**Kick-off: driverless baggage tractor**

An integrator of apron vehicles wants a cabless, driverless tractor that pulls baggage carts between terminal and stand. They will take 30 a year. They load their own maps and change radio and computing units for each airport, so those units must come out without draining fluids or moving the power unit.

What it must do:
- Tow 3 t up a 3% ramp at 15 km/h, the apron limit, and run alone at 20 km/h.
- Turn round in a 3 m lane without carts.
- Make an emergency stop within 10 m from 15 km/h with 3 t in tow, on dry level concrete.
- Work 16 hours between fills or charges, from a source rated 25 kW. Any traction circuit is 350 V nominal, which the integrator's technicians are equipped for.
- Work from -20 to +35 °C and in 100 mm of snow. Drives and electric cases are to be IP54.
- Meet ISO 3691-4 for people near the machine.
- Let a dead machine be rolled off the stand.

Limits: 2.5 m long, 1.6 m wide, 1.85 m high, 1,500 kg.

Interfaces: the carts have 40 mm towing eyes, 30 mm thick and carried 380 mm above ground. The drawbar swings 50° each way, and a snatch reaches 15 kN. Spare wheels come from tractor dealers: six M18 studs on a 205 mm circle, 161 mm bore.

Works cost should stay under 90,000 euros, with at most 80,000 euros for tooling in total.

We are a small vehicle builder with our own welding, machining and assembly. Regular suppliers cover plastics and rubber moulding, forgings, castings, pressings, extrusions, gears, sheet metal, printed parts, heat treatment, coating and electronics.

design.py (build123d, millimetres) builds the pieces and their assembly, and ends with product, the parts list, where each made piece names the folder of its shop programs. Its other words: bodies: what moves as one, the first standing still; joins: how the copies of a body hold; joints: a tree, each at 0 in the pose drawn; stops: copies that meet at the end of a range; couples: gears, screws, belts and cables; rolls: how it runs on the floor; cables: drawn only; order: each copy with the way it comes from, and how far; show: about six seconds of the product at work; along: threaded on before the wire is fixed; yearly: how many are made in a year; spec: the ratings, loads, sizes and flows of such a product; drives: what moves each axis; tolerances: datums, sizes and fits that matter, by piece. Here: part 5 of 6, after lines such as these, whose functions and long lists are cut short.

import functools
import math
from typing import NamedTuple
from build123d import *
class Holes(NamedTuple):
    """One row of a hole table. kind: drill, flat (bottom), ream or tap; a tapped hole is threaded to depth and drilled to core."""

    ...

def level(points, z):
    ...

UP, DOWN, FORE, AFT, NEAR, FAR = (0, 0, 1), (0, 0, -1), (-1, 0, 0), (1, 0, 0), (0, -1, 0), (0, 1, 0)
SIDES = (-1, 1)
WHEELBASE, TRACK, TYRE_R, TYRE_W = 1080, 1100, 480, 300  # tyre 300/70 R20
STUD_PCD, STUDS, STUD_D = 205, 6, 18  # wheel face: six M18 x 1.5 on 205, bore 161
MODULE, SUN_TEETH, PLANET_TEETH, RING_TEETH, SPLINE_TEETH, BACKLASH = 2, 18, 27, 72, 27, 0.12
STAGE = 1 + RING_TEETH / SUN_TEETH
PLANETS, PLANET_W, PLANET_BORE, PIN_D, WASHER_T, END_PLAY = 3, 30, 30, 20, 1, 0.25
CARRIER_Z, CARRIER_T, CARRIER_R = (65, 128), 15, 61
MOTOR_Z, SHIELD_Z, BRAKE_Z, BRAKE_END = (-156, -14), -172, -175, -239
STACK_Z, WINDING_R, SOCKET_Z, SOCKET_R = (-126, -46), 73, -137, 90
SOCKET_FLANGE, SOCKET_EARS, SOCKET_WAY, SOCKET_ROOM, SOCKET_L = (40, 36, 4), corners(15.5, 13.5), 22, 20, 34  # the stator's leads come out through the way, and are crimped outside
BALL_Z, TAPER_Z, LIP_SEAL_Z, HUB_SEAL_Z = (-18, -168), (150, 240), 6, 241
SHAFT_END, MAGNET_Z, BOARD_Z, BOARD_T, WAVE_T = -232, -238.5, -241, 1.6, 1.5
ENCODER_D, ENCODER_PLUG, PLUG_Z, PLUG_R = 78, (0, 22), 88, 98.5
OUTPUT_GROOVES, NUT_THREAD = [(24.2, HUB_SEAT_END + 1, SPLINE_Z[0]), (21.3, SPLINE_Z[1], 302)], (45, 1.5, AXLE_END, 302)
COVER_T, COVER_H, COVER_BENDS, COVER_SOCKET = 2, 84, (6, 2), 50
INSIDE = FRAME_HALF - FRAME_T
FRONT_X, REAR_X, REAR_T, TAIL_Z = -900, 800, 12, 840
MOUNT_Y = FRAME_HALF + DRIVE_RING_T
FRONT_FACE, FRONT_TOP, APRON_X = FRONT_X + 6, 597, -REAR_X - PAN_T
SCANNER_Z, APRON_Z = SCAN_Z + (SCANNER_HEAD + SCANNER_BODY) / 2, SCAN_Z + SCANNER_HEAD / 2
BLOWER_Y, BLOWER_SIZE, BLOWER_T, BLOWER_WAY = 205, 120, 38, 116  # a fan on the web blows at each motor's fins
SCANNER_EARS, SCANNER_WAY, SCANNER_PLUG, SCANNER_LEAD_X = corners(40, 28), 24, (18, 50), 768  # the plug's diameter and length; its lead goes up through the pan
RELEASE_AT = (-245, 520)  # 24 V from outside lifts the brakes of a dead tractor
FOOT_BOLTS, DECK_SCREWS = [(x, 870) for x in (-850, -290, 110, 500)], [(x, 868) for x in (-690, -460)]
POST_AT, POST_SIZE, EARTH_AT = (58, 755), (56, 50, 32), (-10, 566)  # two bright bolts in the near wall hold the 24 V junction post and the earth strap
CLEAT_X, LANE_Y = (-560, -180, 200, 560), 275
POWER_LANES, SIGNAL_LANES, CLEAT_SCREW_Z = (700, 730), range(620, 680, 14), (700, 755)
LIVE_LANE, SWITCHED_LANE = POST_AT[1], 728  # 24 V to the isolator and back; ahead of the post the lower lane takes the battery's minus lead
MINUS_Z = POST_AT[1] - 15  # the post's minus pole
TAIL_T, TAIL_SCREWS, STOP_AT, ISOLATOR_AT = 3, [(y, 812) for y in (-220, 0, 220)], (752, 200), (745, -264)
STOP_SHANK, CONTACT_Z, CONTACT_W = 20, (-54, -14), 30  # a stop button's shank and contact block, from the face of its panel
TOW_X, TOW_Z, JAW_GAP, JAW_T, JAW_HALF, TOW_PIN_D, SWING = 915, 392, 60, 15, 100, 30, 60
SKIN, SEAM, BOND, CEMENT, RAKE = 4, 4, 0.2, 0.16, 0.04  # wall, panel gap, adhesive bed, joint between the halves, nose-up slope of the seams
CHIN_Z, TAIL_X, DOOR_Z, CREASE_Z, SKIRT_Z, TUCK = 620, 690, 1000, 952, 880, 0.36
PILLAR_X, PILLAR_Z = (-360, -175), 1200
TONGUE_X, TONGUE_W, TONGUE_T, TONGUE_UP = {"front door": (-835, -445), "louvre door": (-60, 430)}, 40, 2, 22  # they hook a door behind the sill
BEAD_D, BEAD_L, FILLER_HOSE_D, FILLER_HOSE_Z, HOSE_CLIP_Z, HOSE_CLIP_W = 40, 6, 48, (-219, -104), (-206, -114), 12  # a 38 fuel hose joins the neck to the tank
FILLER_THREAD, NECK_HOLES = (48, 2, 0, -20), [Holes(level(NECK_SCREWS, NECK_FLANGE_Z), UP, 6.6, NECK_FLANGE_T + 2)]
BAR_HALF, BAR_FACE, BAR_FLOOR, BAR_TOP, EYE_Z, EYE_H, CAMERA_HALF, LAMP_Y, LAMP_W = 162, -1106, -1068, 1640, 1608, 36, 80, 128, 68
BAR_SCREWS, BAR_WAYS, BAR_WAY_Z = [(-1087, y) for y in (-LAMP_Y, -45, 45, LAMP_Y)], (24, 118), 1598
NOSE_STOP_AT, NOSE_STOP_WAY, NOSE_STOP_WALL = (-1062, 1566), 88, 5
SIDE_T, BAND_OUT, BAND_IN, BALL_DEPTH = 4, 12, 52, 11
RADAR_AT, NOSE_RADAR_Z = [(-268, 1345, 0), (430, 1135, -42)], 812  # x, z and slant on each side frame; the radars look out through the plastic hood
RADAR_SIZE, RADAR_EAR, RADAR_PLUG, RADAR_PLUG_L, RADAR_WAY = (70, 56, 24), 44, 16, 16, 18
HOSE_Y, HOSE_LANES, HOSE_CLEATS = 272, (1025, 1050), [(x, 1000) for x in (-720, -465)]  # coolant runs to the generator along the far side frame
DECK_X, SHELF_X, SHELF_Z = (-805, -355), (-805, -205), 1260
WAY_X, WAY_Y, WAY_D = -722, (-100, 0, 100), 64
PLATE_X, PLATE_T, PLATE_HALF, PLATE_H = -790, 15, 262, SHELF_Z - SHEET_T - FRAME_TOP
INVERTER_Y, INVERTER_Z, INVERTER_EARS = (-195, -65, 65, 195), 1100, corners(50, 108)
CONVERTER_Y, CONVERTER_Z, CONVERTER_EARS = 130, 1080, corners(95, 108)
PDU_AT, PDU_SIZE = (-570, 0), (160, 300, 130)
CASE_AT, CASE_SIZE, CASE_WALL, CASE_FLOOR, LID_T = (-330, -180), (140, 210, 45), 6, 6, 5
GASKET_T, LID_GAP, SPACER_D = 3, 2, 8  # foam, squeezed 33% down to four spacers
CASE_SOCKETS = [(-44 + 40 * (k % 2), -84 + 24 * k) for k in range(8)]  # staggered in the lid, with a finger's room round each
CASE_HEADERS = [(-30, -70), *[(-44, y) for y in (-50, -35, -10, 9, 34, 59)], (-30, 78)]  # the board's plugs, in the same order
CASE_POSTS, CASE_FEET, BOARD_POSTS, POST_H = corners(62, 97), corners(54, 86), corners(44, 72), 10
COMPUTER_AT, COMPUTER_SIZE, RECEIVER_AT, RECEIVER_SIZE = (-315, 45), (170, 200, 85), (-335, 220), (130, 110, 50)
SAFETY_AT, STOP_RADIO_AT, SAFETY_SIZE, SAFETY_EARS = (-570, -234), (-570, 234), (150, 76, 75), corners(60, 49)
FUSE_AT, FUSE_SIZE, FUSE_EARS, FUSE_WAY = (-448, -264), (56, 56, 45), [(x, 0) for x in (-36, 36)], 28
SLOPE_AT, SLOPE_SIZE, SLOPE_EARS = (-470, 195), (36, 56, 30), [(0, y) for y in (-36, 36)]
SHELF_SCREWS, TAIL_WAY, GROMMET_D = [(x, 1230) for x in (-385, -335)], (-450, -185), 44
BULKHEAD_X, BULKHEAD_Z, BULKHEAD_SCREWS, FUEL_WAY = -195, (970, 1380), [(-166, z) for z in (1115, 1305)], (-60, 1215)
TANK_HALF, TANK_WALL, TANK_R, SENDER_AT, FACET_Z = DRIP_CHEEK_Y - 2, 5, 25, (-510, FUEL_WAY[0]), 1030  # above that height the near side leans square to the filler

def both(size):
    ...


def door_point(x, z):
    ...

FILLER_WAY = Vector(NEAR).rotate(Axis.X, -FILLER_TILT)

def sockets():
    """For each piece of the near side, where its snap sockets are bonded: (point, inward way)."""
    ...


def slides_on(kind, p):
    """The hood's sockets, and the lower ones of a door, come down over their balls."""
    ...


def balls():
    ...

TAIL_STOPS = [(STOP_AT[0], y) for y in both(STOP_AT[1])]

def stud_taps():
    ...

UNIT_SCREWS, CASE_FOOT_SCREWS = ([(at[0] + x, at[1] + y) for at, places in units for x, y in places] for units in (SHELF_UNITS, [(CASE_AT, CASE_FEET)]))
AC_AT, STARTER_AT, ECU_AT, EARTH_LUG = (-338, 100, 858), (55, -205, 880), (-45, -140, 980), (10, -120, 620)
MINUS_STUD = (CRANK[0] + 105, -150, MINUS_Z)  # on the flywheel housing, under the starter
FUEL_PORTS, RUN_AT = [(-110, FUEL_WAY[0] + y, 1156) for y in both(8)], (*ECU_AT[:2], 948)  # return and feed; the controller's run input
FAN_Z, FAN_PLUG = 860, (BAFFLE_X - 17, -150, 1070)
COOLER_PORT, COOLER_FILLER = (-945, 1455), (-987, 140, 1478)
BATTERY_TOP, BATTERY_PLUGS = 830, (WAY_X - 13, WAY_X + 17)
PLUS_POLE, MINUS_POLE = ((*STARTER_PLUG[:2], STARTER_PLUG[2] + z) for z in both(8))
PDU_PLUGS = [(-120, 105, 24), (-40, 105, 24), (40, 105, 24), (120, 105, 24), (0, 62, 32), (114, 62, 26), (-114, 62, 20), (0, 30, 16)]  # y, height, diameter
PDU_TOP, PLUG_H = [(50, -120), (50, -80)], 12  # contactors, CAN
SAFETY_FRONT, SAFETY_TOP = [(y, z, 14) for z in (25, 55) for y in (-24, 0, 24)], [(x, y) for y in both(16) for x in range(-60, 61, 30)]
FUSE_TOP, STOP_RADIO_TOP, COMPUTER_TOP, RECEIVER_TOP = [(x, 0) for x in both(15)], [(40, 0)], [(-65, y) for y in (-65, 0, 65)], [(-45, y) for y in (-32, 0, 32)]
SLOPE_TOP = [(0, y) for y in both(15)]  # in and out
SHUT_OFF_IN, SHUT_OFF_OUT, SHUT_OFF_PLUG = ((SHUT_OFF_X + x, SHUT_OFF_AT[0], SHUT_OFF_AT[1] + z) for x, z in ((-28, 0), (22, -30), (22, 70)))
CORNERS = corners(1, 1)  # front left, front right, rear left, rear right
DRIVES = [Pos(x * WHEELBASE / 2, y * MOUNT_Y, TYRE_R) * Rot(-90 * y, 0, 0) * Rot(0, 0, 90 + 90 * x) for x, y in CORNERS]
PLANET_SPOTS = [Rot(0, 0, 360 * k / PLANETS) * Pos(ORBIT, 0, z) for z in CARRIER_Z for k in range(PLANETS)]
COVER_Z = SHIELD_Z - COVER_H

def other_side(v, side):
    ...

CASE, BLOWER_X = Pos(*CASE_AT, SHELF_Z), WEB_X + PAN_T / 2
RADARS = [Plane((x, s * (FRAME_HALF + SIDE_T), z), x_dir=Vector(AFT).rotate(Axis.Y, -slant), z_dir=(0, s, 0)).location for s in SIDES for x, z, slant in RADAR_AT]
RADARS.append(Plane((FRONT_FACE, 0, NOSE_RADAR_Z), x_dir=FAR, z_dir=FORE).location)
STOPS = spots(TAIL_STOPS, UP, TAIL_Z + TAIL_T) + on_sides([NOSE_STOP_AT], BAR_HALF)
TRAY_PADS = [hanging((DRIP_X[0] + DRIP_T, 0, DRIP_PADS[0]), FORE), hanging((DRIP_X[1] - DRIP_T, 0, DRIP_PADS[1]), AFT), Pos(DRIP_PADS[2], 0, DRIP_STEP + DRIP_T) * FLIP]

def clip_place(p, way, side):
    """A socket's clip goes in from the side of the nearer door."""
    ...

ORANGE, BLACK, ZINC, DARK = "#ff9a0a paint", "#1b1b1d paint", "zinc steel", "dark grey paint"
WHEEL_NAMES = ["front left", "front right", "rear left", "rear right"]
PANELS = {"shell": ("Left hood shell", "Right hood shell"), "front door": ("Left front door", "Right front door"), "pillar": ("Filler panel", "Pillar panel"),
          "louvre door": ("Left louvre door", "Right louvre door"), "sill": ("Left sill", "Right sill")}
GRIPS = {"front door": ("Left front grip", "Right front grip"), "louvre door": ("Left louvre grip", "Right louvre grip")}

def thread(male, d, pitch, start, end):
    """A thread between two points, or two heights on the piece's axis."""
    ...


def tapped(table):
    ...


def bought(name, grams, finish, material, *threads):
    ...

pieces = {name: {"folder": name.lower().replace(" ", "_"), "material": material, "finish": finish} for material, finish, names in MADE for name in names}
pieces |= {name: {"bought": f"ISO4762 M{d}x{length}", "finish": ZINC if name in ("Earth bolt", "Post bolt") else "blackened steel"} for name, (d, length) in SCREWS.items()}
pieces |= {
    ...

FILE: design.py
    "Cable grommet": bought("cable grommet 60 x 64", 8, "black rubber", "rubber EPDM"),
    "Hose grommet": bought("cable grommet 38 x 44", 6, "black rubber", "rubber EPDM"),
    "Small grommet": bought("cable grommet 6 x 16", 2, "black rubber", "rubber EPDM"),
    "Hose union": bought("compression union, 10 tube to 10 hose barb", 45, "brass", "brass"),
    "Strap pad": bought("self-adhesive foam strip 30 x 6 x 280", 8, "black foam", "foam"),
    "Lid spacer": bought("spacer 4.3 x 8 x 2", 0.6, "stainless steel", "stainless steel 304"),
    "Power cleat": bought("split cable cleat for two cables of 12", 60, "black plastic", "PA6", *tapped([Holes([(0, CLEAT_SCREW_Z[1], 0)], UP, 6, 18)])),
    "Signal cleat": bought("split cable cleat for five cables of 6 to 8 and two of 14", 110, "black plastic", "PA6", *tapped([Holes([(0, CLEAT_SCREW_Z[0], 0)], UP, 6, 18)])),
    "Hose cleat": bought("split cleat for two hoses of 16", 80, "black plastic", "PA6", *tapped([Holes([(0, HOSE_CLEATS[0][1], 0)], UP, 6, 18)])),
    "Ball stud": bought("ball stud 13, M8 x 60", 36, ZINC, "steel", thread(True, 8, 1.25, -15, -75)),
    "Snap socket": bought("bonded steel-cased rubber snap socket for a 13 ball, holds 100 N, 500 N with its clip", 14, "black rubber", "rubber EPDM"),
    "Hood socket": bought("bonded steel-cased rubber slide-on socket for a 13 ball, holds 70 N, 500 N with its clip", 13, "black rubber", "rubber EPDM"),
    "Socket clip": bought("spring locking clip for a 13 ball socket, 2 mm wire", 2, ZINC, "spring steel"),
    "Seam tape": bought("woven glass tape 50 x 1.5, laid in methacrylate adhesive", 300, "white plastic", "fabric"),
}
pieces["Output shaft"]["threads"] = [thread(True, *NUT_THREAD)]
pieces["Side frame"]["threads"] = tapped([row._replace(depth=SIDE_T) for row in stud_taps()])
pieces["Filler neck"]["threads"] = [thread(False, *FILLER_THREAD)]


def copies(name, first, count=1):
    return [f"{name}-{first + k}" for k in range(count)]


def put(names, way=None, travel=None):
    """A step of the order; a bare name means the piece's first copy."""
    names = [n if n[-1].isdigit() or n[0] == "@" else n + "-1" for n in ([names] if isinstance(names, str) else names)]
    return {"put": names, **({"from": tuple(way), "travel": travel} if way else {})}


def group(name, inner, way, travel):
    return [{"group": name, "steps": inner}, put("@" + name, way, travel)]


def pair(a, b, how):
    return [n if n[-1].isdigit() else n + "-1" for n in (a, b)] + [how]


STAGE_PIECES = {"Planet": PLANETS, "Planet pin": PLANETS, "Needle cage": PLANETS, "Thrust washer": 2 * PLANETS, "Carrier cheek": 1, "Cheek screw": PLANETS}
bodies, joints, couples, drives, joins, drive_order, wheel_order = {"frame": []}, [], [], [], [], [], []

for k, (corner, at) in enumerate(zip(WHEEL_NAMES, DRIVES)):

    def one(name, k=k):
        return f"{name}-{k + 1}"

    def each(name, count, k=k):
        return copies(name, k * count + 1, count)

    def way(local, at=at):
        return tuple(round(v, 6) for v in (at * Pos(local)).position - at.position)

    out, back = way(UP), way(DOWN)
    wheel, carrier, rotor = (f"{corner} {name}" for name in ("wheel", "first carrier", "rotor"))
    stages = [{name: each(name, 2 * count)[s * count:(s + 1) * count] for name, count in STAGE_PIECES.items()} for s in (0, 1)]
    riders = [[copy for name, own in stage.items() if name != "Planet" for copy in own] for stage in stages]
    cones, cups, dowels, o_rings, plugs = each("Hub bearing cone", 2), each("Hub bearing cup", 2), each("Dowel", 4), each("O-ring", 2), each("Cover plug", 2)
    brake_body, brake_disc = (f"{('Brake', 'Rear brake')[k // 2]} {name}-{k % 2 + 1}" for name in ("body", "disc"))
    bodies[wheel] = [*map(one, ("Output shaft", "Bearing spacer", "Hub", "Hub cap", "Cap O-ring", "Hub locknut", "Pilot bearing outer ring", "Wheel disc", "Rim", "Tyre", "Tyre valve")), *cones, *riders[1],
                     *each("Wheel stud", STUDS), *each("Wheel nut", STUDS)]
    bodies[carrier] = [one("Sun carrier"), one("Thrust button"), one("Pilot bearing inner ring"), *riders[0]]
    bodies[rotor] = [*map(one, ("Motor shaft", "Rotor", "Front bearing inner ring", "Rear bearing inner ring", "Brake key", "Brake circlip", "Encoder magnet")), brake_disc]
    for name, on, z in ((wheel, "frame", sum(TAPER_Z) / 2), (carrier, wheel, CARRIER_Z[1] + 5), (rotor, "frame", sum(STACK_Z) / 2)):
        joints.append({"name": name, "type": "hinge", "on": on, "moves": name, "at": tuple((at * Pos(0, 0, z)).position), "axis": NEAR})
    for s, (stage, on) in enumerate(zip(stages, (carrier, wheel))):
        for i, planet in enumerate(stage["Planet"]):
            name = f"{corner} planet {s * PLANETS + i + 1}"
            bodies[name] = [planet]
            joints.append({"name": name, "type": "hinge", "on": on, "moves": name, "at": tuple((at * PLANET_SPOTS[s * PLANETS + i] * Pos(0, 0, -PLANET_W / 2)).position), "axis": NEAR})
            couples.append({"follows": name, "drive": wheel, "ratio": -RING_TEETH / PLANET_TEETH * STAGE ** (1 - s), "between": [planet, one("Ring gear")], "planet": True})
    couples += [{"follows": carrier, "drive": wheel, "ratio": STAGE - 1, "between": [one("Sun carrier"), stages[1]["Planet"][0]], "planet": True},
                {"follows": rotor, "drive": wheel, "ratio": STAGE ** 2, "between": [one("Motor shaft"), stages[0]["Planet"][0]], "planet": True}]
    drives.append({"joint": wheel, "by": [one("Stator"), one("Rotor")], "rated": 450, "peak": 1180, "speed": 830, "brake": True})  # 19 and 50 N m x 25 x 0.95; 25 km/h

    joins += [[one(a), one(b), "press"] for a, b in (
        ("Stator", "Motor housing"), ("Rotor", "Motor shaft"), ("Front bearing inner ring", "Motor shaft"), ("Rear bearing inner ring", "Motor shaft"),
        ("Lip seal", "Drive flange"), ("Brake key", "Motor shaft"), ("Thrust button", "Sun carrier"), ("Hub", "Output shaft"),
        ("Pilot bearing outer ring", "Output shaft"), ("Hub seal", "Hub housing"), ("Hub cap", "Hub"), ("Tyre valve", "Rim"), ("Tyre", "Rim"))]  # the valve snaps in, and air pressure holds the tyre's beads on
    joins += [[one("Encoder magnet"), one("Motor shaft"), "glue"], [one("Brake circlip"), one("Motor shaft"), "snap"]]
    joins += [[one("Wheel disc"), one("Rim"), "weld"], [one("Drive ring"), ("Left frame wall-1", "Right frame wall-1")[k % 2], "weld"]]
    joins += [[name, one(seat), "press"] for names, seat in ((stages[0]["Planet pin"], "Sun carrier"), (stages[1]["Planet pin"] + cones, "Output shaft"), (cups + dowels[2:], "Hub housing"),
                                                            (dowels[:2], "Drive flange"), (each("Wheel stud", STUDS), "Hub"), (plugs, "End cover")) for name in names]
    joins += [[pin, *stage["Carrier cheek"], "press"] for stage in stages for pin in stage["Planet pin"]]

    def planets_onto(stage, back=back):
        washers = stage["Thrust washer"]
        return [put(names, back, 70) for names in (stage["Planet pin"], washers[::2], stage["Needle cage"], stage["Planet"], washers[1::2], stage["Carrier cheek"], stage["Cheek screw"])]

    # Every bearing ring is pressed on the bench by its own face. The stator goes over the magnets on two guide rods in its screw holes
    drive_order += group(f"{corner} drive", [
        put(one("Drive flange")), put(dowels[:2], out, 40), put(o_rings[0], out, 30),
        *group(f"{corner} rotor", [put(one("Motor shaft")), put(one("Rotor"), back, 220), put([one("Front bearing inner ring"), one("Front bearing outer ring")], out, 100),
                                   put([one("Rear bearing inner ring"), one("Rear bearing outer ring")], back, 100), put(one("Brake key"), way(AFT), 40), put(one("Encoder magnet"), back, 10)], back, 100),
        *group(f"{corner} stator", [put(one("Motor housing")), put(one("Stator"), out, 150), *[put(name, way((0, s, 0)), 25) for s, name in zip(SIDES, each("Stator screw", 2))],
                                    put(one("Power socket"), way(FORE), 20), put(each("Socket screw", 4), way(FORE), 40)], back, 240), put(each("Motor screw", 4), out, 60),
        *group(f"{corner} shield", [put(one("End shield")), put(one("Wave spring"), out, 30)], back, 110),
        put([brake_body, brake_disc], back, 80), put(each("Brake screw", 3), back, 90), put(one("Brake circlip"), back, 50),
        put(one("Encoder board"), back, 20), put(each("Board screw", 3), back, 20),
        *group(f"{corner} cover", [put(one("End cover")), put([one("Signal socket"), *plugs], back, 20), put(one("Socket nut"), out, 100)], back, 100), put(each("Cover screw", 4), back, 130),
        put(one("Lip seal"), out, 70), put(one("Ring gear"), out, 60),
        *group(f"{corner} first stage", [put(one("Sun carrier")), put(one("Thrust button"), back, 20), *planets_onto(stages[0])], out, 130),
        *group(f"{corner} housing", [
            put(one("Hub housing")), put(cups[0], back, 60), put(cups[1], out, 60), put(dowels[2:], back, 40), put(o_rings[1], back, 30),
            *group(f"{corner} second stage", [put(one("Output shaft")), put([one("Pilot bearing inner ring"), one("Pilot bearing outer ring")], back, 30), put(cones[0], out, 190),
                                              *planets_onto(stages[1]), put(one("Bearing spacer"), out, 170)], back, 210),
            put(cones[1], out, 120), put(one("Hub seal"), out, 100)], out, 70),
        put(each("Case screw", 8), out, 330), put(one("Breather"), UP, 50), put(one("Oil plug"), DOWN, 50)], out, 300)
    drive_order += [put(each("Drive bolt", 8), out, 340), *group(f"{corner} hub", [put(one("Hub")), put(each("Wheel stud", STUDS), back, 100)], out, 100), put(one("Hub locknut"), out, 40),
                    *group(f"{corner} cap", [put(one("Hub cap")), put(one("Cap O-ring"), back, 20)], out, 40)]
    # The tyre is levered over the rim's flange
    wheel_order += [*group(f"{corner} wheel", [put(one("Rim")), put(one("Wheel disc"), out, 150), put(one("Tyre valve"), back, 50), {"put": [one("Tyre")], "in_place": "opened"}], out, 300), put(each("Wheel nut", STUDS), out, 80)]

WALLS = ("Left frame wall-1", "Right frame wall-1")
# MIG fillet welds
joins += [pair(name, wall, "weld") for name in (*copies("Belly pan", 1, 2), "Front plate", "Rear plate", *copies("Bearer", 1, 6), *copies("Axle web", 1, 2), "Front axle lid", "Rear axle lid") for wall in WALLS]
joins += [pair("Belly pan-1", "Belly pan-2", "weld"), pair("Belly pan-1", "Front plate", "weld"), pair("Belly pan-2", "Rear plate", "weld")]
joins += [pair(web, name, "weld") for web, names in (("Axle web-1", ("Belly pan-1", "Bearer-2")), ("Axle web-2", ("Belly pan-2", "Bearer-4"))) for name in names]
joins += [pair("Front axle lid", "Bearer-2", "weld"), *[pair("Rear axle lid", name, "weld") for name in ("Bearer-4", "Bearer-5", "Rear plate")]]
joins += [pair(name, "Jaw back", "weld") for name in copies("Jaw plate", 1, 2) + copies("Jaw cheek", 1, 2)] + [pair(bow, side, "weld") for bow in copies("Roof bow", 1, 3) for side in copies("Side frame", 1, 2)]
joins += [pair(nut, sheet, "press") for first, sheet in ((1, "Deck"), (5, "Shelf"), (9, "Heat bulkhead"), (13, "Cooler bracket"), (17, "Nose plate"), (21, "Deck")) for nut in copies("Clinch nut", first, 4)]
joins += [pair(nut, sheet, "press") for first, count, sheet in ((25, 6, "Belly pan-1"), (31, 6, "Belly pan-2"), (37, len(UNIT_SCREWS), "Shelf"), (61, 3, "Filler bracket"), (64, 2, "Heat bulkhead"), (66, 2, "Nose plate"), (68, 4, "Heat bulkhead"))
          for nut in copies("Clinch nut", first, count)]
joins += [pair(union, "Cooling tube", "crimp") for union in copies("Hose union", 1, 2)]  # the union's nut swages an olive onto the tube
joins += [pair(pad, strap, "glue") for pad, strap in zip(copies("Strap pad", 1, 6), ["Battery strap", *copies("Tank strap", 1, 2), *["Tank tray"] * len(TRAY_PADS)])]
joins += [pair(grommet, sheet, "press") for first, sheet in ((1, "Deck"), (4, "Shelf")) for grommet in copies("Cable grommet", first, 3)]
joins += [pair("Filler bracket", "Side frame-1", "weld"), pair("Exhaust stay", "Exhaust pipe", "weld"), *[pair(name, "Tank tray", "weld") for name in ("Drain pipe", *copies("Tray cheek", 1, 2))]]
joins += [pair("Tank spigot", "Fuel tank", "weld"), pair("Filler hose", "Tank spigot", "press"), pair("Filler hose", "Filler neck", "press"), *[pair(clip, "Filler hose", "clamp") for clip in copies("Hose clip", 1, 2)]]
joins += [pair(f"Contact block-{k + 1}", f"Stop button-{k + 1}", "clamp") for k in range(len(STOPS))]
joins += [pair("Hose grommet-1", "Heat bulkhead", "press"), pair("Hose grommet-2", "Shelf", "press"), *[pair(f"Small grommet-{k}", f"Belly pan-{k}", "press") for k in (1, 2)],
          pair("Tank grommet", "Fuel tank", "press"), pair("Fuel sender", "Tank grommet", "press"),
          *[pair(sleeve, "Exhaust pipe", "clamp") for sleeve in copies("Pipe lagging", 1, 2)], pair("Air cleaner", "Engine", "clamp"), pair("Spring clip", "Tow pin", "clamp")]
# Heat-conducting epoxy under the tube, plain epoxy on the magnets; solvent cement between the shells; polyurethane on the hood
joins += [pair("Cooling tube", "Cold plate", "glue"), pair("Left hood shell", "Right hood shell", "glue"), pair("Filler ring", "Filler panel", "glue"), pair("Radio antenna", "Roof dome", "glue"), pair("Satellite antenna", "Antenna cover", "glue")]
joins += [pair(name, shell, "glue") for name in ("Seam tape", "Grille", "Lamp bar", "Roof dome", "Antenna cover") for shell in PANELS["shell"]]


def swung_in(name, kind, side):
    """A door's tongues go in behind the sill, and it swings shut about its lower edge."""
    a, b = (other_side(door_point(x, DOOR_Z + SEAM / 2 - RAKE * x) + Vector(NEAR) * (SKIN - 1), side) for x in TONGUE_X[kind])
    axis, way = (b - a).normalized(), Vector(-0.7 * (kind == "louvre door"), side, 1)  # the louvre door's pointed tail goes in under the hood's edge
    return {**put(name, way.normalized(), 120), "turn": {"at": tuple(a), "axis": tuple(axis), "angle": -35 * side}}


# The hood is bonded on the bench and lowered onto its studs; sills and pillars go on sideways. Clips lock all these from the door openings,
# and a door opens only with a key on its two screws. The hood's leads unplug at the units on the shelf before it is lifted
halves, panel_order, door_order, clip_order, STUD_COUNT = [], [], [], [], len(balls())
free = {name: iter(copies(name, 1, 2 * STUD_COUNT)) for name in ("Ball stud", "Hood socket", "Snap socket", "Socket clip", "Door tongue", "Grip screw")}
for k, side in enumerate(SIDES):
    outside, inside = (0, side, 0), (0, -side, 0)
    for kind, places in sockets().items():
        panel, own = PANELS[kind][k], [next(free["Hood socket" if slides_on(kind, p) else "Snap socket"]) for p, _ in places]
        joins += [pair(name, panel, "glue") for name in own] + [pair(name, next(free["Ball stud"]), "snap") for name in own]
        bench = [put(panel), put(own, inside, 400 if kind == "shell" else 80), *[put("Filler ring", outside, 20)] * (panel == "Filler panel")]
        if kind in GRIPS:
            bonded = [GRIPS[kind][k], *[next(free["Door tongue"]) for _ in TONGUE_X[kind]]]
            joins += [pair(name, panel, "glue") for name in bonded]
            door_order += [{"group": panel.lower(), "steps": [*bench, put(bonded, inside, 80)]}, swung_in("@" + panel.lower(), kind, side), put([next(free["Grip screw"]) for _ in SIDES], outside, 90)]
            continue
        clips = [next(free["Socket clip"]) for _ in places]
        joins += [pair(clip, name, "clamp") for clip, name in zip(clips, own)]
        ways = [(clip_place(p, way, side) * Pos(FAR)).position - other_side(p, side) for p, way in places]
        to_door = [[(math.copysign(50, way.X), 0, math.copysign(70, PILLAR_Z - p.Z))] * (p.X > FRONT_X) for way, (p, _) in zip(ways, places)]
        locking = [{"put": [clip], "path": [tuple(way * 30), *on]} for clip, way, on in zip(clips, ways, to_door)]
        if kind == "shell":
            halves, clip_order = halves + group(panel.lower(), bench, outside, 80), clip_order + locking
        else:
            panel_order += group(panel.lower(), bench, outside, 80) + locking
hood_order = [{"group": "hood", "steps": [
    *halves, {"put": ["Seam tape-1"], "in_place": "poured"}, put("Grille", FORE, 80),
    *group("lamp bar", [put("Lamp bar"), put(["Stereo camera", *copies("Warning lamp", 1, 2)], FORE, 60), put(copies("Eye screw", 1, 4), UP, 30),
                        put(copies("Switch nut", 4, 2), DOWN, 60), put("Stop button-3", NEAR, 60), put("Stop button-4", FAR, 60),
                        *[{"put": [name], "path": [(0, -10 * s, 0), (0, 0, -70)]} for s, name in zip(SIDES, copies("Contact block", 3, 2))], put("Bar cover", DOWN, 20), put(copies("Bar screw", 1, 4), DOWN, 30)], FORE, 100),
    *group("roof dome", [put("Roof dome"), put("Radio antenna", DOWN, 110)], UP, 60), *group("antenna cover", [put("Antenna cover"), put("Satellite antenna", DOWN, 60)], UP, 60)]},
    {"put": ["@hood"], "path": [(0, 0, 18), (-32, 0, 18), (-28, 0, 80), (0, 0, 900)]}, *clip_order, *panel_order]


def from_both_sides(name, first, count, travel, way=1):
    return [put(copies(name, first + k * count, count), (0, s * way, 0), travel) for k, s in enumerate(SIDES)]


stud_order = from_both_sides("Stud nut", 1, STUD_COUNT, 20) + from_both_sides("Ball stud", 1, STUD_COUNT, 80)
UNDER_FILLER = FILLER_WAY.rotate(Axis.X, 90)
order = [
    put("Left frame wall"), put("Belly pan-1", FAR, 50), put("Belly pan-2", FAR, 600), put(copies("Clinch nut", 25, 12), UP, 600), put("Rear plate", AFT, 30), put("Front plate", FORE, 120),
    put(copies("Axle web", 1, 2), UP, 600), put("Bearer-6", UP, 500), put("Rear axle lid", UP, 330), put(copies("Bearer", 1, 5), UP, 330), put("Front axle lid", UP, 330), put("Right frame wall", FAR, 50),
    put(["Drive ring-1", "Drive ring-3"], NEAR, 30), put(["Drive ring-2", "Drive ring-4"], FAR, 30),
    # The motor fans go in through the belly hatches
    *[{"put": [fan], "path": [(x * 100, 0, 0), (0, -y * 100, 0), (0, 0, -400)]} for fan, (x, y) in zip(copies("Motor fan", 1, 4), CORNERS)],
    *[put(copies("Fan screw", 1 + 8 * k, 8), (s, 0, 0), 200) for k, s in enumerate(SIDES)],
    put(["Safety scanner-1", "Release socket"], FORE, 70), put(copies("Scanner screw", 1, 4), AFT, 30), put("Switch nut-6", AFT, 30), put("Safety scanner-2", AFT, 70), put(copies("Scanner screw", 5, 4), FORE, 30),
    put(copies("Small grommet", 1, 2), UP, 20),
    *drive_order,
    *group("tow jaw", [put("Jaw back"), put(copies("Jaw cheek", 1, 2), AFT, 30), put("Jaw plate-1", DOWN, 60), put("Jaw plate-2", UP, 60)], AFT, 30),
    put(copies("Jaw bolt", 1, 4), AFT, 200), *[{"put": [nut], "path": [(-24, 0, 0), (0, 0, 550)]} for nut in copies("Jaw nut", 1, 4)],
    put(copies("Signal cleat", 1, 4) + copies("Power cleat", 1, 4), UP, 320), *from_both_sides("Cleat screw", 1, 4, 30),
    put("Earth bolt", NEAR, 30), put("Earth nut", FAR, 30), put("Junction post", FAR, 50), put("Post bolt", NEAR, 30), put(copies("Pack keeper", 1, 3), UP, 320), put(copies("Keeper bolt", 1, 3), UP, 330),
    *group("radiator", [put("Radiator"), {"put": ["Radiator baffle-1"], "path": [(0, 0, 42), (-70, 0, 0)]}, put(copies("Baffle screw", 1, 4), FORE, 70)], UP, 620), put(copies("Bearer bolt", 4, 2), UP, 40),
    put(copies("Engine mount", 1, 4), UP, 330),
    *group("generator set", [
        put("Engine"), put("Generator", FORE, 30), put(copies("Bell screw", 1, 8), FORE, 230), put("Air cleaner", UP, 80),
        put("Silencer", UP, 150), put(copies("Silencer screw", 1, 2), UP, 200), put(copies("Silencer screw", 3, 2), FAR, 150),
        *group("tail pipe", [put("Exhaust pipe"), put("Exhaust stay", UP, 400), put("Pipe lagging-1", UP, 330), put("Pipe lagging-2", DOWN, 480)], DOWN, 60), put(copies("Silencer screw", 5, 2), FAR, 120)], UP, 1000),
    put(copies("Mount nut", 1, 4), UP, 40),
    *group("power deck", [
        put("Deck"), *from_both_sides("Clinch nut", 1, 2, 20, -1), put(copies("Clinch nut", 21, 4), DOWN, 60), put(copies("Cable grommet", 1, 3), UP, 20),
        *group("cold plate", [put("Cold plate"), put("Cooling tube", AFT, 30), put(copies("Inverter", 1, 4), FORE, 30), put(copies("Plate screw", 1, 16), FORE, 110),
                              put(["Generator controller", "Converter"], AFT, 30), put(copies("Plate screw", 17, 8), AFT, 110)], UP, 30),
        put(copies("Plate screw", 25, 4), DOWN, 70)], UP, 80),
    *from_both_sides("Panel screw", 1, 2, 30),
    *group("tank tray", [put("Tank tray"), put(copies("Tray cheek", 1, 2), UP, 320), put("Drain pipe", DOWN, 30), put(copies("Strap pad", 4, 3), UP, 320)], UP, 400),
    *group("tank", [put("Fuel tank"), put("Tank spigot", FILLER_WAY, 20), put("Tank grommet", UP, 20), put("Fuel sender", UP, 330)], UP, 400),
    *[step for k in (1, 2) for step in group(f"tank strap {k}", [put(f"Tank strap-{k}"), put(f"Strap pad-{k + 1}", DOWN, 340)], UP, 400)], put(copies("Strap screw", 1, 4), UP, 400),
    *group("shelf", [
        put("Shelf"), *from_both_sides("Clinch nut", 5, 2, 20, -1), put(copies("Clinch nut", 37, len(UNIT_SCREWS)), DOWN, 60), put([*copies("Cable grommet", 4, 3), "Hose grommet-2"], UP, 20),
        *group("controller", [put("Controller case"), put("Controller board", UP, 50), put(copies("Board screw", 13, 4), UP, 50), put("Lid gasket", UP, 20), put(copies("Lid spacer", 1, 4), UP, 20),
                              *group("controller lid", [put("Controller lid"), put(copies("Controller socket", 1, 8), UP, 20)], UP, 20), put(copies("Lid screw", 1, 4), UP, 30)], UP, 30),
        put(copies("Unit screw", 25, 4), DOWN, 70), put(["Distribution box", "Vision computer", "Navigation unit", "Safety controller", "Stop radio", "Fuse box", "Slope sensor"], UP, 80), put(copies("Unit screw", 1, len(UNIT_SCREWS)), UP, 160)], UP, 120),
    put(copies("Plate screw", 29, 4), UP, 160), put(copies("Hose union", 1, 2), UP, 140),
    *group("cage", [
        put("Side frame-1"), *group("filler bracket", [put("Filler bracket"), put(copies("Clinch nut", 61, 3), -FILLER_WAY, 20)], NEAR, 30), put(copies("Roof bow", 1, 3), FAR, 30), put("Side frame-2", FAR, 30),
        *group("bulkhead", [put("Heat bulkhead"), *from_both_sides("Clinch nut", 9, 2, 20, -1), put(["Hose grommet-1", *copies("Clinch nut", 64, 2), *copies("Clinch nut", 68, 4)], FORE, 20)], DOWN, 600), *from_both_sides("Panel screw", 9, 2, 30)], UP, 650),
    *from_both_sides("Foot bolt", 1, 4, 30), *from_both_sides("Panel screw", 5, 2, 30),
    *[{"put": [f"Foot nut-{4 * k + i + 1}"], "path": [(0, -15 * s, 0), *[(140, 0, 0)] * (SHELF_X[0] < x < SHELF_X[1])]} for k, s in enumerate(SIDES) for i, (x, _) in enumerate(FOOT_BOLTS)],
    *group("cooler", [put("Cooler bracket"), *from_both_sides("Clinch nut", 13, 2, 20, -1), put("Cooler", FORE, 30), put(copies("Unit screw", 29, 4), AFT, 70)], FORE, 150), *from_both_sides("Panel screw", 13, 2, 30),
    put("Fuel valve", AFT, 40), put(copies("Valve screw", 1, 2), AFT, 50), put("Header tank", AFT, 40), put(copies("Header screw", 1, 4), AFT, 150),
    *[{"put": [name], "path": [(0, 0, 110), (0, 100, 0)]} for name in copies("Hose cleat", 1, 2)], put(copies("Cleat screw", 9, 2), FAR, 30),
    *from_both_sides("Safety radar", 1, 2, 40), *from_both_sides("Radar screw", 1, 4, 40),
    # The buffer battery slides in through the nose, and comes out the same way
    put("Buffer battery", FORE, 750), put(copies("Bearer bolt", 1, 3), UP, 40),
    *group("nose plate", [put("Nose plate"), *from_both_sides("Clinch nut", 17, 2, 20, -1), put(copies("Clinch nut", 66, 2), AFT, 20), put("Safety radar-5", FORE, 30), put(copies("Radar screw", 9, 2), FORE, 40)], FORE, 150),
    *from_both_sides("Panel screw", 17, 2, 30),
    *group("tail", [put("Tail cover"), put(copies("Stop button", 1, 2), UP, 70), put(copies("Switch nut", 1, 2), DOWN, 60), put([*copies("Contact block", 1, 2), "Battery isolator"], DOWN, 70), put("Switch nut-3", UP, 50)], UP, 120),
    put(copies("Tail screw", 1, 3), AFT, 30),
    put("Access cap-1", NEAR, 30), put("Access cap-2", FAR, 30), *from_both_sides("Access screw", 1, 3, 50),
    # The slack hose clips go in under the filler bracket, and the hose is fed through them
    {"put": ["Hose clip-1"], "path": [tuple(FILLER_WAY * (HOSE_CLIP_Z[1] - HOSE_CLIP_Z[0])), tuple(UNDER_FILLER * 100)]}, put("Hose clip-2", UNDER_FILLER, 100),
    put("Filler hose", FILLER_WAY, 170), put("Filler neck", FILLER_WAY, 70), put(copies("Neck screw", 1, 3), FILLER_WAY, 110),
    *stud_order, *hood_order, *door_order,
    put("Filler cap", FILLER_WAY, 40), put(copies("Belly hatch", 1, 2), DOWN, 30), put(copies("Hatch screw", 1, 12), DOWN, 30),
    *wheel_order,
    # The starter battery's drawer goes in under the chin of the finished tractor
    *group("drawer", [put("Battery tray"), put("Starter battery", UP, 170), *group("battery strap", [put("Battery strap"), put("Strap pad-1", DOWN, 200)], UP, 170), put(copies("Strap bolt", 1, 2), UP, 170)], FORE, 500),
    put(copies("Tray bolt", 1, 4), FORE, 30),
    put("Cart drawbar", AFT, 130), put("Tow pin", UP, 130), put("Spring clip", FAR, 60),
]
bodies |= {"tow pin": ["Tow pin-1", "Spring clip-1"], "drawbar": ["Cart drawbar-1"]}
joints.append({"name": "tow pin", "type": "hinge", "on": "frame", "moves": "tow pin", "at": (TOW_X, 0, TOW_Z), "axis": UP, "slack": True})
joints.append({"name": "tow", "type": "hinge", "on": "frame", "moves": "drawbar", "at": (TOW_X, 0, TOW_Z), "axis": UP, "range": both(SWING), "holds_by": "load", "slack": True})  # the loose eye also lets the drawbar pitch and roll


def run(d, finish, *points):
    """A cable or hose along straight runs between those points, with bends of 3.3 diameters."""
    points = [Vector(p) for p in points]
    ways = [(b - a).normalized() for a, b in zip(points, points[1:])]
    through = [(points[0], ways[0])]
    for p, a, b in zip(points[1:], ways, ways[1:]):
        lead = 3.3 * d * math.tan(math.radians(a.get_angle(b)) / 2)
        through += [(q, w) for q, w in ((p - a * lead, a), (p + b * lead, b)) if (q - through[-1][0]).dot(w) > 2 and (q - points[-1]).length > 2]
    through.append((points[-1], ways[-1]))
    return {"d": d, "finish": finish, "through": [["frame", [round(v, 1) for v in p], [round(v, 3) for v in w]] for p, w in through]}


POWER, SIGNAL, HOSE, RED, MINUS = "#f26a10 rubber", "black rubber", "#20242c rubber", "red rubber", "black rubber"
PLUG_X, PLUG_LOW, PLUG_HIGH, CAN_X, CHAIN_X, CHAIN_Z = PLATE_X - 45, INVERTER_Z - 120, INVERTER_Z + 120, PLATE_X - 85, -898, (INVERTER_Z + 50, INVERTER_Z - 50)
PHASE_Y, SENSE_Y = [y + 16 for y in INVERTER_Y], [y - 24 for y in INVERTER_Y]
AXLE_X, MOTOR_Y, MOTOR_TIP, COVER_TIP = WHEELBASE / 2, MOUNT_Y + SOCKET_Z, WHEELBASE / 2 + SOCKET_R + SOCKET_L, MOUNT_Y + COVER_Z - COVER_T - 22
PDU_FRONT, LID_TOP = PDU_AT[0] - PDU_SIZE[0] / 2 - 15, CASE_SIZE[2] + LID_GAP + LID_T
JACKS = [(CASE_AT[0] + x, CASE_AT[1] + y, SHELF_Z + LID_TOP + 22) for x, y in CASE_SOCKETS]
CASE_LEADS = [[(*socket, LID_TOP - 8), *[(x, y - 3.5, LID_TOP - 11)] * (socket[0] > x), (x, y - 3.5, CASE_FLOOR + POST_H + 11)] for socket, (x, y) in zip(CASE_SOCKETS, CASE_HEADERS)]
LEAD_Z = COVER_Z + 7.2
DRIVE_LEADS = [(10, POWER, [(-SOCKET_R - SOCKET_ROOM, 0, SOCKET_Z), (-WINDING_R, 0, SOCKET_Z)]), (2.5, SIGNAL, [(0, COVER_SOCKET, LEAD_Z), (*ENCODER_PLUG, BOARD_Z - 6)]),
               (2, RED, [(x, COVER_SOCKET + 3, z) for x, z in ((0, LEAD_Z), (30, LEAD_Z), (30, BRAKE_END))])]
TOP_JACKS, FUSE_JACKS, PDU_JACKS, RADIO_JACKS, COMPUTER_JACKS, RECEIVER_JACKS, SLOPE_JACKS = ([(at[0] + x, at[1] + y, SHELF_Z + size[2] + PLUG_H) for x, y in top] for at, size, top in (
    (SAFETY_AT, SAFETY_SIZE, SAFETY_TOP), (FUSE_AT, FUSE_SIZE, FUSE_TOP), (PDU_AT, PDU_SIZE, PDU_TOP), (STOP_RADIO_AT, SAFETY_SIZE, STOP_RADIO_TOP), (COMPUTER_AT, COMPUTER_SIZE, COMPUTER_TOP), (RECEIVER_AT, RECEIVER_SIZE, RECEIVER_TOP), (SLOPE_AT, SLOPE_SIZE, SLOPE_TOP)))
SAFETY_JACKS = [(SAFETY_AT[0] - SAFETY_SIZE[0] / 2 - 15, SAFETY_AT[1] + y, SHELF_Z + z) for y, z, _ in SAFETY_FRONT]
LEVELS = range(1420, 1500, 12)  # the shelf's leads cross above the length of their plugs
HIGH_SOCKET, LOW_SOCKET, UNDER_DECK, EYE_WAY = TYRE_R + COVER_SOCKET, TYRE_R - COVER_SOCKET, AC_AT[2], BAR_WAY_Z + 1
DROP_X, DROP_Y, RADAR_LANE = FRONT_FACE + 11, 270, 256  # in the nose the leads keep to the walls, clear of both batteries' ways out
BLOWER_MID, BLOWER_TOP = BLOWER_X + BLOWER_T / 2, TYRE_R + BLOWER_SIZE / 2
NOSE_STOP_END, CONTACT_FOOT, SCANNER_TOP = BAR_HALF + CONTACT_Z[0], TAIL_Z + TAIL_T + CONTACT_Z[0], SCANNER_Z + SCANNER_PLUG[0] / 2
SOLENOID_Y, SOLENOID_Z, SPIGOT_X, OUTFALL_Z = -178, STARTER_AT[2] - 8, SENDER_AT[0] + 32, 340


def risen(jack, z, *on):
    """From a plug on the shelf, up to height z and along over those places."""
    return [jack, *level([jack, *on], z)]


def over(jack, z, *on):
    """The same, and down into the last of them."""
    return [*risen(jack, z, *on), on[-1]]


def ahead(k, *on):
    """From a plug on the safety controller's front, forward over those places."""
    jack = SAFETY_JACKS[k]
    return [jack, *level([(PLATE_X - 10, jack[1]), *on], jack[2])]


def to_tail(k, x):
    """From the safety controller, through the shelf and down behind the deck into one of the upper lanes."""
    lane, way = SIGNAL_LANES[3 + k], (TAIL_WAY[0] + both(6)[k], TAIL_WAY[1] + both(6)[k], 1222)
    return [*over(TOP_JACKS[8 + k], LEVELS[k], way), (x, 6 - INSIDE, 1180), (x, 6 - INSIDE, lane), (-230, -LANE_Y, lane)]


def nose_stop(s, z):
    """From behind the hood's nose to the back of a contact block."""
    return [(-1020, s * NOSE_STOP_WAY, z), (NOSE_STOP_AT[0], s * NOSE_STOP_WAY, z), (NOSE_STOP_AT[0], s * NOSE_STOP_END, z)]


def radar_plug(k, s):
    """From inside the cage into a plug of a flank radar."""
    tip = (RADARS[k] * Pos(s * RADAR_PLUG, 0, -RADAR_PLUG_L)).position
    return [(tip.X, math.copysign(RADAR_LANE, tip.Y), tip.Z), tuple(tip)]


def wall_lane(y, z, x, side, lane):
    """From an inverter's underside, across at height z, and down a frame wall into a lane."""
    return [(PLUG_X, y, PLUG_LOW), (PLUG_X, y, z), (x, y + side * 60, z), (x, side * DROP_Y, z), (x, side * DROP_Y, lane), (-740, side * LANE_Y, lane)]


def wall_drop(y, z, x, side, foot):
    """From an outer inverter's underside, slanting out from height z, and down a frame wall."""
    return [(PLUG_X, y, PLUG_LOW), (PLUG_X, y, z), (x, side * DROP_Y, z - 0.85 * (DROP_Y - abs(y))), (x, side * DROP_Y, foot)]


# Supply rails:
#   350 V DC bus, 150 A: generator -> generator controller (75 A) and buffer battery -> distribution box (fuses, precharge, two contactors) -> four inverters (45 A peak each), converter.
#     It floats; the cables' screens and earth cores bond each case to the frame through the motors, and a strap bonds the engine and generator.
#   24 V, 62 A: the starter battery (fused) and the converter that charges it meet at the junction post, and every load lies behind the isolator on the tail: the engine's starter and controller,
#     and the fuse box with 16 A outlets to the controller board (9.8 A) and the safety controller (9.7 A). Turned off, it drops the contactors, closes the brakes and stops the engine.
#     The starter's leads are single cores of 50 mm2: plus through the isolator, minus from the post to the flywheel housing. Those of converter and fuse box are 2 x 10 mm2.
#   Safe 24 V: four outputs of the safety controller, each through two force-guided relays in series that it monitors: both torque-off channels of the inverters, the contactors (1 A),
#     the brake line (4 x 1.7 A), and engine run (0.5 A), which feeds the engine's run input and the fuel valve. Every stop button and the radio stop open all four.
#     The release socket feeds the brake line behind those relays, through a diode, and opens the other outputs.
#   5 V, 50 mA: from each inverter to its encoder board. 5 V and 3.3 V: on the controller board.
# Loads:
#   Each wheel motor and its thermistor: its inverter, by a screened 4 x 4 mm2 cable with a signal pair. Its encoder and brake: by one cable from the same inverter, whose cores part under the end cover.
#   Inverters and generator controller: one chain from the safety controller, with CAN, torque off and the brake line. Contactors: safety controller -> distribution box.
#   Wheel speeds: a second chain takes each encoder's pulses to the safety controller, which checks the two wheels of a side against each other, limits the speed and picks the fields.
#   Stop buttons, both contacts of each: two loops to the nose and two to the tail, pulse-tested for cross faults. Scanners, radars, slope sensor and stop radio: two channels each to the safety controller.
#   Battery BMS and insulation monitor: 24 V and CAN from the controller, through the distribution box.
#   Engine, and through it the radiator's fan and the level sender: controller. Motor fans, cooler's fan and pump, warning lamps: the controller's low-side outputs.
#   Vision computer: controller (24 V, CAN). Camera and navigation unit: computer. Antennas: navigation unit.
# Fields: the scanners watch the ground for 4 m ahead and behind, wider than the 1230 that the tyres reach in a spot turn; the nose radar watches 9 m ahead; two radars on each flank watch the tyres and their nip.
#   The tractor starts or turns only with both flank fields clear, and a flank stays blocked until whoever entered it is seen to leave. It reverses at walking pace.
# Braking: the motors charge the battery, which is heated and held under 80%; when it refuses, the generator motors the engine and the speed is cut.
#   The spring brakes make the emergency stop, 4170 N in front and 1040 behind, so the rear tyres keep rolling down to a grip of 0.5. With 0.25 s of delay it takes 7.9 m from 25 km/h alone,
#   and 8.2 m from 15 km/h, the most that the tractor runs with carts; a front brake then takes 15 kJ.
#   Down a ramp, which the slope sensor reads, the safety controller holds the tractor to 13 km/h with carts: 8.0 m on 3%. The maps must slow it before the crest.
cables = [
    # Motor phases and thermistors
    *[run(12, POWER, *wall_drop(y, 945, x, s, TYRE_R), (x, s * MOTOR_Y, TYRE_R), (-MOTOR_TIP, s * MOTOR_Y, TYRE_R)) for s, y, x in zip(SIDES, PHASE_Y[::3], (-853, -870))],
    run(12, POWER, *wall_lane(PHASE_Y[1], 875, -838, 1, POWER_LANES[0]), (650, LANE_Y, POWER_LANES[0]), (650, LANE_Y, 562), (650, 70, 562), (765, -50, 520), (765, -MOTOR_Y, TYRE_R), (MOTOR_TIP, -MOTOR_Y, TYRE_R)),
    run(12, POWER, *wall_lane(PHASE_Y[2], 905, -820, 1, POWER_LANES[1]), *[(710, LANE_Y, z) for z in (POWER_LANES[1], 555)], (775, LANE_Y, TYRE_R), (775, MOTOR_Y, TYRE_R), (MOTOR_TIP, MOTOR_Y, TYRE_R)),
    # Encoders and brakes
    run(8, SIGNAL, *wall_drop(SENSE_Y[0], 960, -838, -1, HIGH_SOCKET), (-665, -DROP_Y, HIGH_SOCKET), (-665, 0, HIGH_SOCKET), (-AXLE_X, 0, HIGH_SOCKET), (-AXLE_X, -COVER_TIP, HIGH_SOCKET)),
    run(8, SIGNAL, *wall_drop(SENSE_Y[3], 945, -855, 1, HIGH_SOCKET), (-740, DROP_Y, HIGH_SOCKET), (-665, DROP_Y, LOW_SOCKET), (-665, 0, LOW_SOCKET), (-AXLE_X, 0, LOW_SOCKET), (-AXLE_X, COVER_TIP, LOW_SOCKET)),
    run(8, SIGNAL, *wall_lane(SENSE_Y[1], 930, -811, -1, SIGNAL_LANES[2]), (670, -LANE_Y, SIGNAL_LANES[2]), (670, -LANE_Y, LOW_SOCKET), (670, 0, LOW_SOCKET), (AXLE_X, 0, LOW_SOCKET), (AXLE_X, -COVER_TIP, LOW_SOCKET)),
    run(8, SIGNAL, *wall_lane(SENSE_Y[2], 900, -822, -1, SIGNAL_LANES[1]), (648, -LANE_Y, SIGNAL_LANES[1]), (648, -LANE_Y, HIGH_SOCKET), (648, 0, HIGH_SOCKET), (AXLE_X, 0, HIGH_SOCKET), (AXLE_X, COVER_TIP, HIGH_SOCKET)),
    # From the sockets inward
    *[run(d, finish, *[(at * Pos(p)).position for p in points]) for at in DRIVES for d, finish, points in DRIVE_LEADS],
    *[run(4, SIGNAL, *[(CASE * Pos(p)).position for p in points]) for points in CASE_LEADS],
    # The 350 V bus
    *[run(12, POWER, (PDU_FRONT, y, SHELF_Z + z), (-710, y, SHELF_Z + z), (PLUG_X, to, SHELF_Z + z), (PLUG_X, to, PLUG_HIGH)) for (y, z, _), to in zip(PDU_PLUGS, INVERTER_Y)],
    run(18, POWER, (BATTERY_PLUGS[0], 0, BATTERY_TOP + 22), (BATTERY_PLUGS[0], 0, SHELF_Z + 62), (PDU_FRONT, 0, SHELF_Z + 62)),
    run(6, SIGNAL, (BATTERY_PLUGS[1], 0, BATTERY_TOP + 22), (BATTERY_PLUGS[1], 0, SHELF_Z + 30), (PDU_FRONT, 0, SHELF_Z + 30)),
    run(16, POWER, AC_AT, (WAY_X, AC_AT[1], UNDER_DECK), (WAY_X, AC_AT[1], CONVERTER_Z - 120)),
    *[run(d, POWER, (WAY_X, y, CONVERTER_Z + 120), (WAY_X, y, SHELF_Z + z), (PDU_FRONT, y, SHELF_Z + z)) for (y, z, _), d in zip(PDU_PLUGS[5:7], (15, 9))],
    # 24 V: converter and battery to the post, on to the isolator, back to the starter, and up to the fuse box
    run(14, RED, (WAY_X, WAY_Y[0], CONVERTER_Z - 120), (WAY_X, WAY_Y[0], UNDER_DECK), (-620, WAY_Y[0], UNDER_DECK), (-520, -LANE_Y, 845), (POST_AT[0], -LANE_Y, 845), (POST_AT[0], -LANE_Y, LIVE_LANE + POST_SIZE[1] / 2)),

    run(14, RED, PLUS_POLE, (-745, *PLUS_POLE[1:]), (-700, 8 - INSIDE, PLUS_POLE[2]), (-700, 8 - INSIDE, LIVE_LANE), (-610, -LANE_Y, LIVE_LANE), (POST_AT[0] - POST_SIZE[0] / 2, -LANE_Y, LIVE_LANE)),
    run(14, RED, (POST_AT[0] + POST_SIZE[0] / 2, -LANE_Y, LIVE_LANE), (620, -LANE_Y, LIVE_LANE), (680, ISOLATOR_AT[1], TAIL_Z - 25), (ISOLATOR_AT[0] - 26, ISOLATOR_AT[1], TAIL_Z - 25)),
    run(14, RED, (*ISOLATOR_AT, TAIL_Z - 44), (*ISOLATOR_AT, SWITCHED_LANE), (640, -LANE_Y, SWITCHED_LANE), (170, -LANE_Y, SWITCHED_LANE), (85, -252, SWITCHED_LANE), (85, -252, SOLENOID_Z), (85, STARTER_AT[1], SOLENOID_Z)),
    run(14, RED, (0, SOLENOID_Y, SOLENOID_Z), (-240, SOLENOID_Y, SOLENOID_Z), (-325, FUSE_AT[1], SOLENOID_Z), (-325, FUSE_AT[1], 970), (*FUSE_AT, 1130), (*FUSE_AT, SHELF_Z - 20)),
    run(8, "#3f9b3a rubber", (EARTH_AT[0], -280, EARTH_AT[1]), (EARTH_AT[0], -236, EARTH_AT[1]), (EARTH_LUG[0], -170, EARTH_LUG[2]), EARTH_LUG),  # its lug lies under the earth nut
    *[run(6, RED, *over(outlet, LEVELS[0], jack)) for outlet, jack in zip(FUSE_JACKS, (TOP_JACKS[4], JACKS[4]))],
    # The starter's return: battery to the post, and on to the engine
    run(14, MINUS, MINUS_POLE, (-727, *MINUS_POLE[1:]), *[(-682, 8 - INSIDE, z) for z in (MINUS_POLE[2], SWITCHED_LANE)], *[(x, -LANE_Y, SWITCHED_LANE) for x in (-610, -100)],
        *[(x, -LANE_Y, MINUS_Z) for x in (-30, POST_AT[0] - POST_SIZE[0] / 2)]),
    run(14, MINUS, *[(POST_AT[0], y, MINUS_Z) for y in (POST_SIZE[2] - INSIDE, MINUS_STUD[1])], MINUS_STUD),
    # Stop buttons, scanners, radars, stop radio, contactors, engine stop and brake release
    run(6, SIGNAL, *over(TOP_JACKS[3], LEVELS[1], JACKS[0])),
    run(6, SIGNAL, *to_tail(1, -336), (600, -LANE_Y, SIGNAL_LANES[4]), (*TAIL_STOPS[0], SIGNAL_LANES[4]), (*TAIL_STOPS[0], CONTACT_FOOT)),
    run(6, SIGNAL, *[(STOP_AT[0], y, CONTACT_FOOT + 15) for y in both(STOP_AT[1] - CONTACT_W / 2)]),
    run(6, SIGNAL, SAFETY_JACKS[5], *risen((-735, *SAFETY_JACKS[5][1:]), 1490), (-950, -NOSE_STOP_WAY, NOSE_STOP_AT[1] - 3.5), *nose_stop(-1, NOSE_STOP_AT[1] - 3.5)[1:]),
    run(6, SIGNAL, *nose_stop(-1, NOSE_STOP_AT[1] + 3.5)[::-1], *nose_stop(1, NOSE_STOP_AT[1] + 3.5)),
    run(6, SIGNAL, *ahead(3, (DROP_X + 9, -DROP_Y)), (DROP_X + 9, -DROP_Y, 470), (DROP_X + 3, -245, 421), (-810, -245, 362), (-SCANNER_LEAD_X, -150, 362), (-SCANNER_LEAD_X, 0, 362), (-SCANNER_LEAD_X, 0, SCANNER_TOP)),
    run(6, SIGNAL, *to_tail(0, -347), (690, -LANE_Y, SIGNAL_LANES[3]), (SCANNER_LEAD_X, -200, 620), (SCANNER_LEAD_X, 0, 620), (SCANNER_LEAD_X, 0, SCANNER_TOP)),
    run(6, SIGNAL, *ahead(1, (DROP_X, -250)), (DROP_X, -250, 865), (DROP_X, -100, 865), (-852, -RADAR_PLUG, 865), (-852, -RADAR_PLUG, NOSE_RADAR_Z), (FRONT_FACE + RADAR_PLUG_L, -RADAR_PLUG, NOSE_RADAR_Z)),
    run(6, SIGNAL, *over(TOP_JACKS[2], LEVELS[2], radar_plug(0, -1)[0]), radar_plug(0, -1)[1]),
    run(6, SIGNAL, *over(TOP_JACKS[6], LEVELS[2], (-585, -170), (-470, -170), SLOPE_JACKS[0])),
    run(6, SIGNAL, *over(SLOPE_JACKS[1], LEVELS[2], (-470, RADAR_LANE), radar_plug(2, -1)[0]), radar_plug(2, -1)[1]),
    *[run(6, SIGNAL, *radar_plug(2 * k, 1)[::-1], (-120, s * RADAR_LANE, 1365), (270, s * RADAR_LANE, 1290), *radar_plug(2 * k + 1, -1)) for k, s in enumerate(SIDES)],
    run(6, SIGNAL, *over(TOP_JACKS[5], LEVELS[0], (-670, -170), (-670, 170), RADIO_JACKS[0])),
    run(6, SIGNAL, *over(TOP_JACKS[7], LEVELS[5], PDU_JACKS[0])),
    run(6, SIGNAL, *over(TOP_JACKS[1], LEVELS[3], (-300, TOP_JACKS[1][1]), (-118, -228, RUN_AT[2])), (-90, *RUN_AT[1:]), RUN_AT),
    run(6, SIGNAL, *over(TOP_JACKS[0], LEVELS[4], (-310, TOP_JACKS[0][1]), SHUT_OFF_PLUG)),
    run(6, RED, *ahead(0, (-865, -DROP_Y)), (-865, -DROP_Y, 620), (-850, RELEASE_AT[0], 565), (-850, *RELEASE_AT), (FRONT_FACE + 14, *RELEASE_AT)),
    # Motor fans: front left, front right, rear left, rear right
    run(6, SIGNAL, *risen(JACKS[5], LEVELS[6], (-480, -230), (DROP_X, -245)), (DROP_X, -245, 1390), (DROP_X, -DROP_Y, 1345), (DROP_X, -DROP_Y, 424), (-800, -DROP_Y, 345), (-BLOWER_MID, -245, 345), (-BLOWER_MID, -245, TYRE_R - BLOWER_SIZE / 2)),
    *[run(6, SIGNAL, *[(s * BLOWER_MID, y, TYRE_R + 40) for y in both(BLOWER_Y - BLOWER_SIZE / 2)]) for s in SIDES],
    run(6, SIGNAL, *[(-BLOWER_MID, y, z) for y, z in ((-BLOWER_Y, BLOWER_TOP), (-BLOWER_Y, 562), (-LANE_Y, 562), (-LANE_Y, SIGNAL_LANES[0]))], (435, -LANE_Y, SIGNAL_LANES[0]), (435, -LANE_Y, 562),
        (BLOWER_MID, -BLOWER_Y, 562), (BLOWER_MID, -BLOWER_Y, BLOWER_TOP)),
    # CAN, wheel speeds and outputs
    run(6, SIGNAL, *over(JACKS[1], LEVELS[0], (-140, -228, ECU_AT[2])), (-110, *ECU_AT[1:]), ECU_AT),
    run(6, SIGNAL, (80, -158, 1000), (80, -268, 1000), (350, -268, 1000), (410, *FAN_PLUG[1:]), FAN_PLUG),
    run(4, SIGNAL, *[(x, *FUEL_WAY) for x in (SENDER_AT[0] + 20, -135)], (-135, ECU_AT[1], FUEL_WAY[1]), (-135, ECU_AT[1], 1012), (ECU_AT[0] + 15, ECU_AT[1], 1012)),
    run(6, SIGNAL, *risen(JACKS[2], 1506, (-700, -175)), (-900, -BAR_WAYS[1] - 4, 1520), (-990, -BAR_WAYS[1] - 4, EYE_WAY), (BAR_FLOOR, -BAR_WAYS[1] - 4, EYE_WAY)),
    run(6, SIGNAL, (BAR_FLOOR, 4 - BAR_WAYS[1], EYE_WAY), (-1005, 4 - BAR_WAYS[1], EYE_WAY), (-1005, -80, 1570), (-1005, 80, 1570), (-1005, BAR_WAYS[1], EYE_WAY), (BAR_FLOOR, BAR_WAYS[1], EYE_WAY)),
    run(6, SIGNAL, *risen(JACKS[3], COOLER_PORT[1], (-680, JACKS[3][1]), (-780, -60), (COOLER_PORT[0], -60))),
    *[run(6, SIGNAL, *ahead(k, (CHAIN_X, y)), (CHAIN_X, y, z + 50), (CHAIN_X, INVERTER_Y[0] - 30, z), (CAN_X, INVERTER_Y[0] - 30, z)) for k, y, z in zip((2, 4), (INVERTER_Y[0] - 30, -240), CHAIN_Z)],
    *[run(6, SIGNAL, (CAN_X, a + 30, z), (CHAIN_X, a + 30, z), (CHAIN_X, b - 30, z), (CAN_X, b - 30, z)) for z in CHAIN_Z for a, b in zip(INVERTER_Y, INVERTER_Y[1:])],
    run(6, SIGNAL, (CAN_X, INVERTER_Y[3] + 30, CHAIN_Z[0]), (CHAIN_X, INVERTER_Y[3] + 30, CHAIN_Z[0]), (CHAIN_X, INVERTER_Y[3] + 30, 1300), (-880, 130, 1300), (WAY_X, 84, 1300), (WAY_X, 84, CONVERTER_Z + 120)),
    run(6, SIGNAL, *over(JACKS[6], LEVELS[5], PDU_JACKS[1])),
    # Computer, camera, navigation
    *[run(6, SIGNAL, *over(a, LEVELS[1], b)) for a, b in ((JACKS[7], COMPUTER_JACKS[0]), (COMPUTER_JACKS[2], RECEIVER_JACKS[0]))],
    run(6, SIGNAL, *risen(COMPUTER_JACKS[1], 1510, (-880, BAR_WAYS[0])), (-970, BAR_WAYS[0], EYE_WAY), (BAR_FLOOR, BAR_WAYS[0], EYE_WAY)),
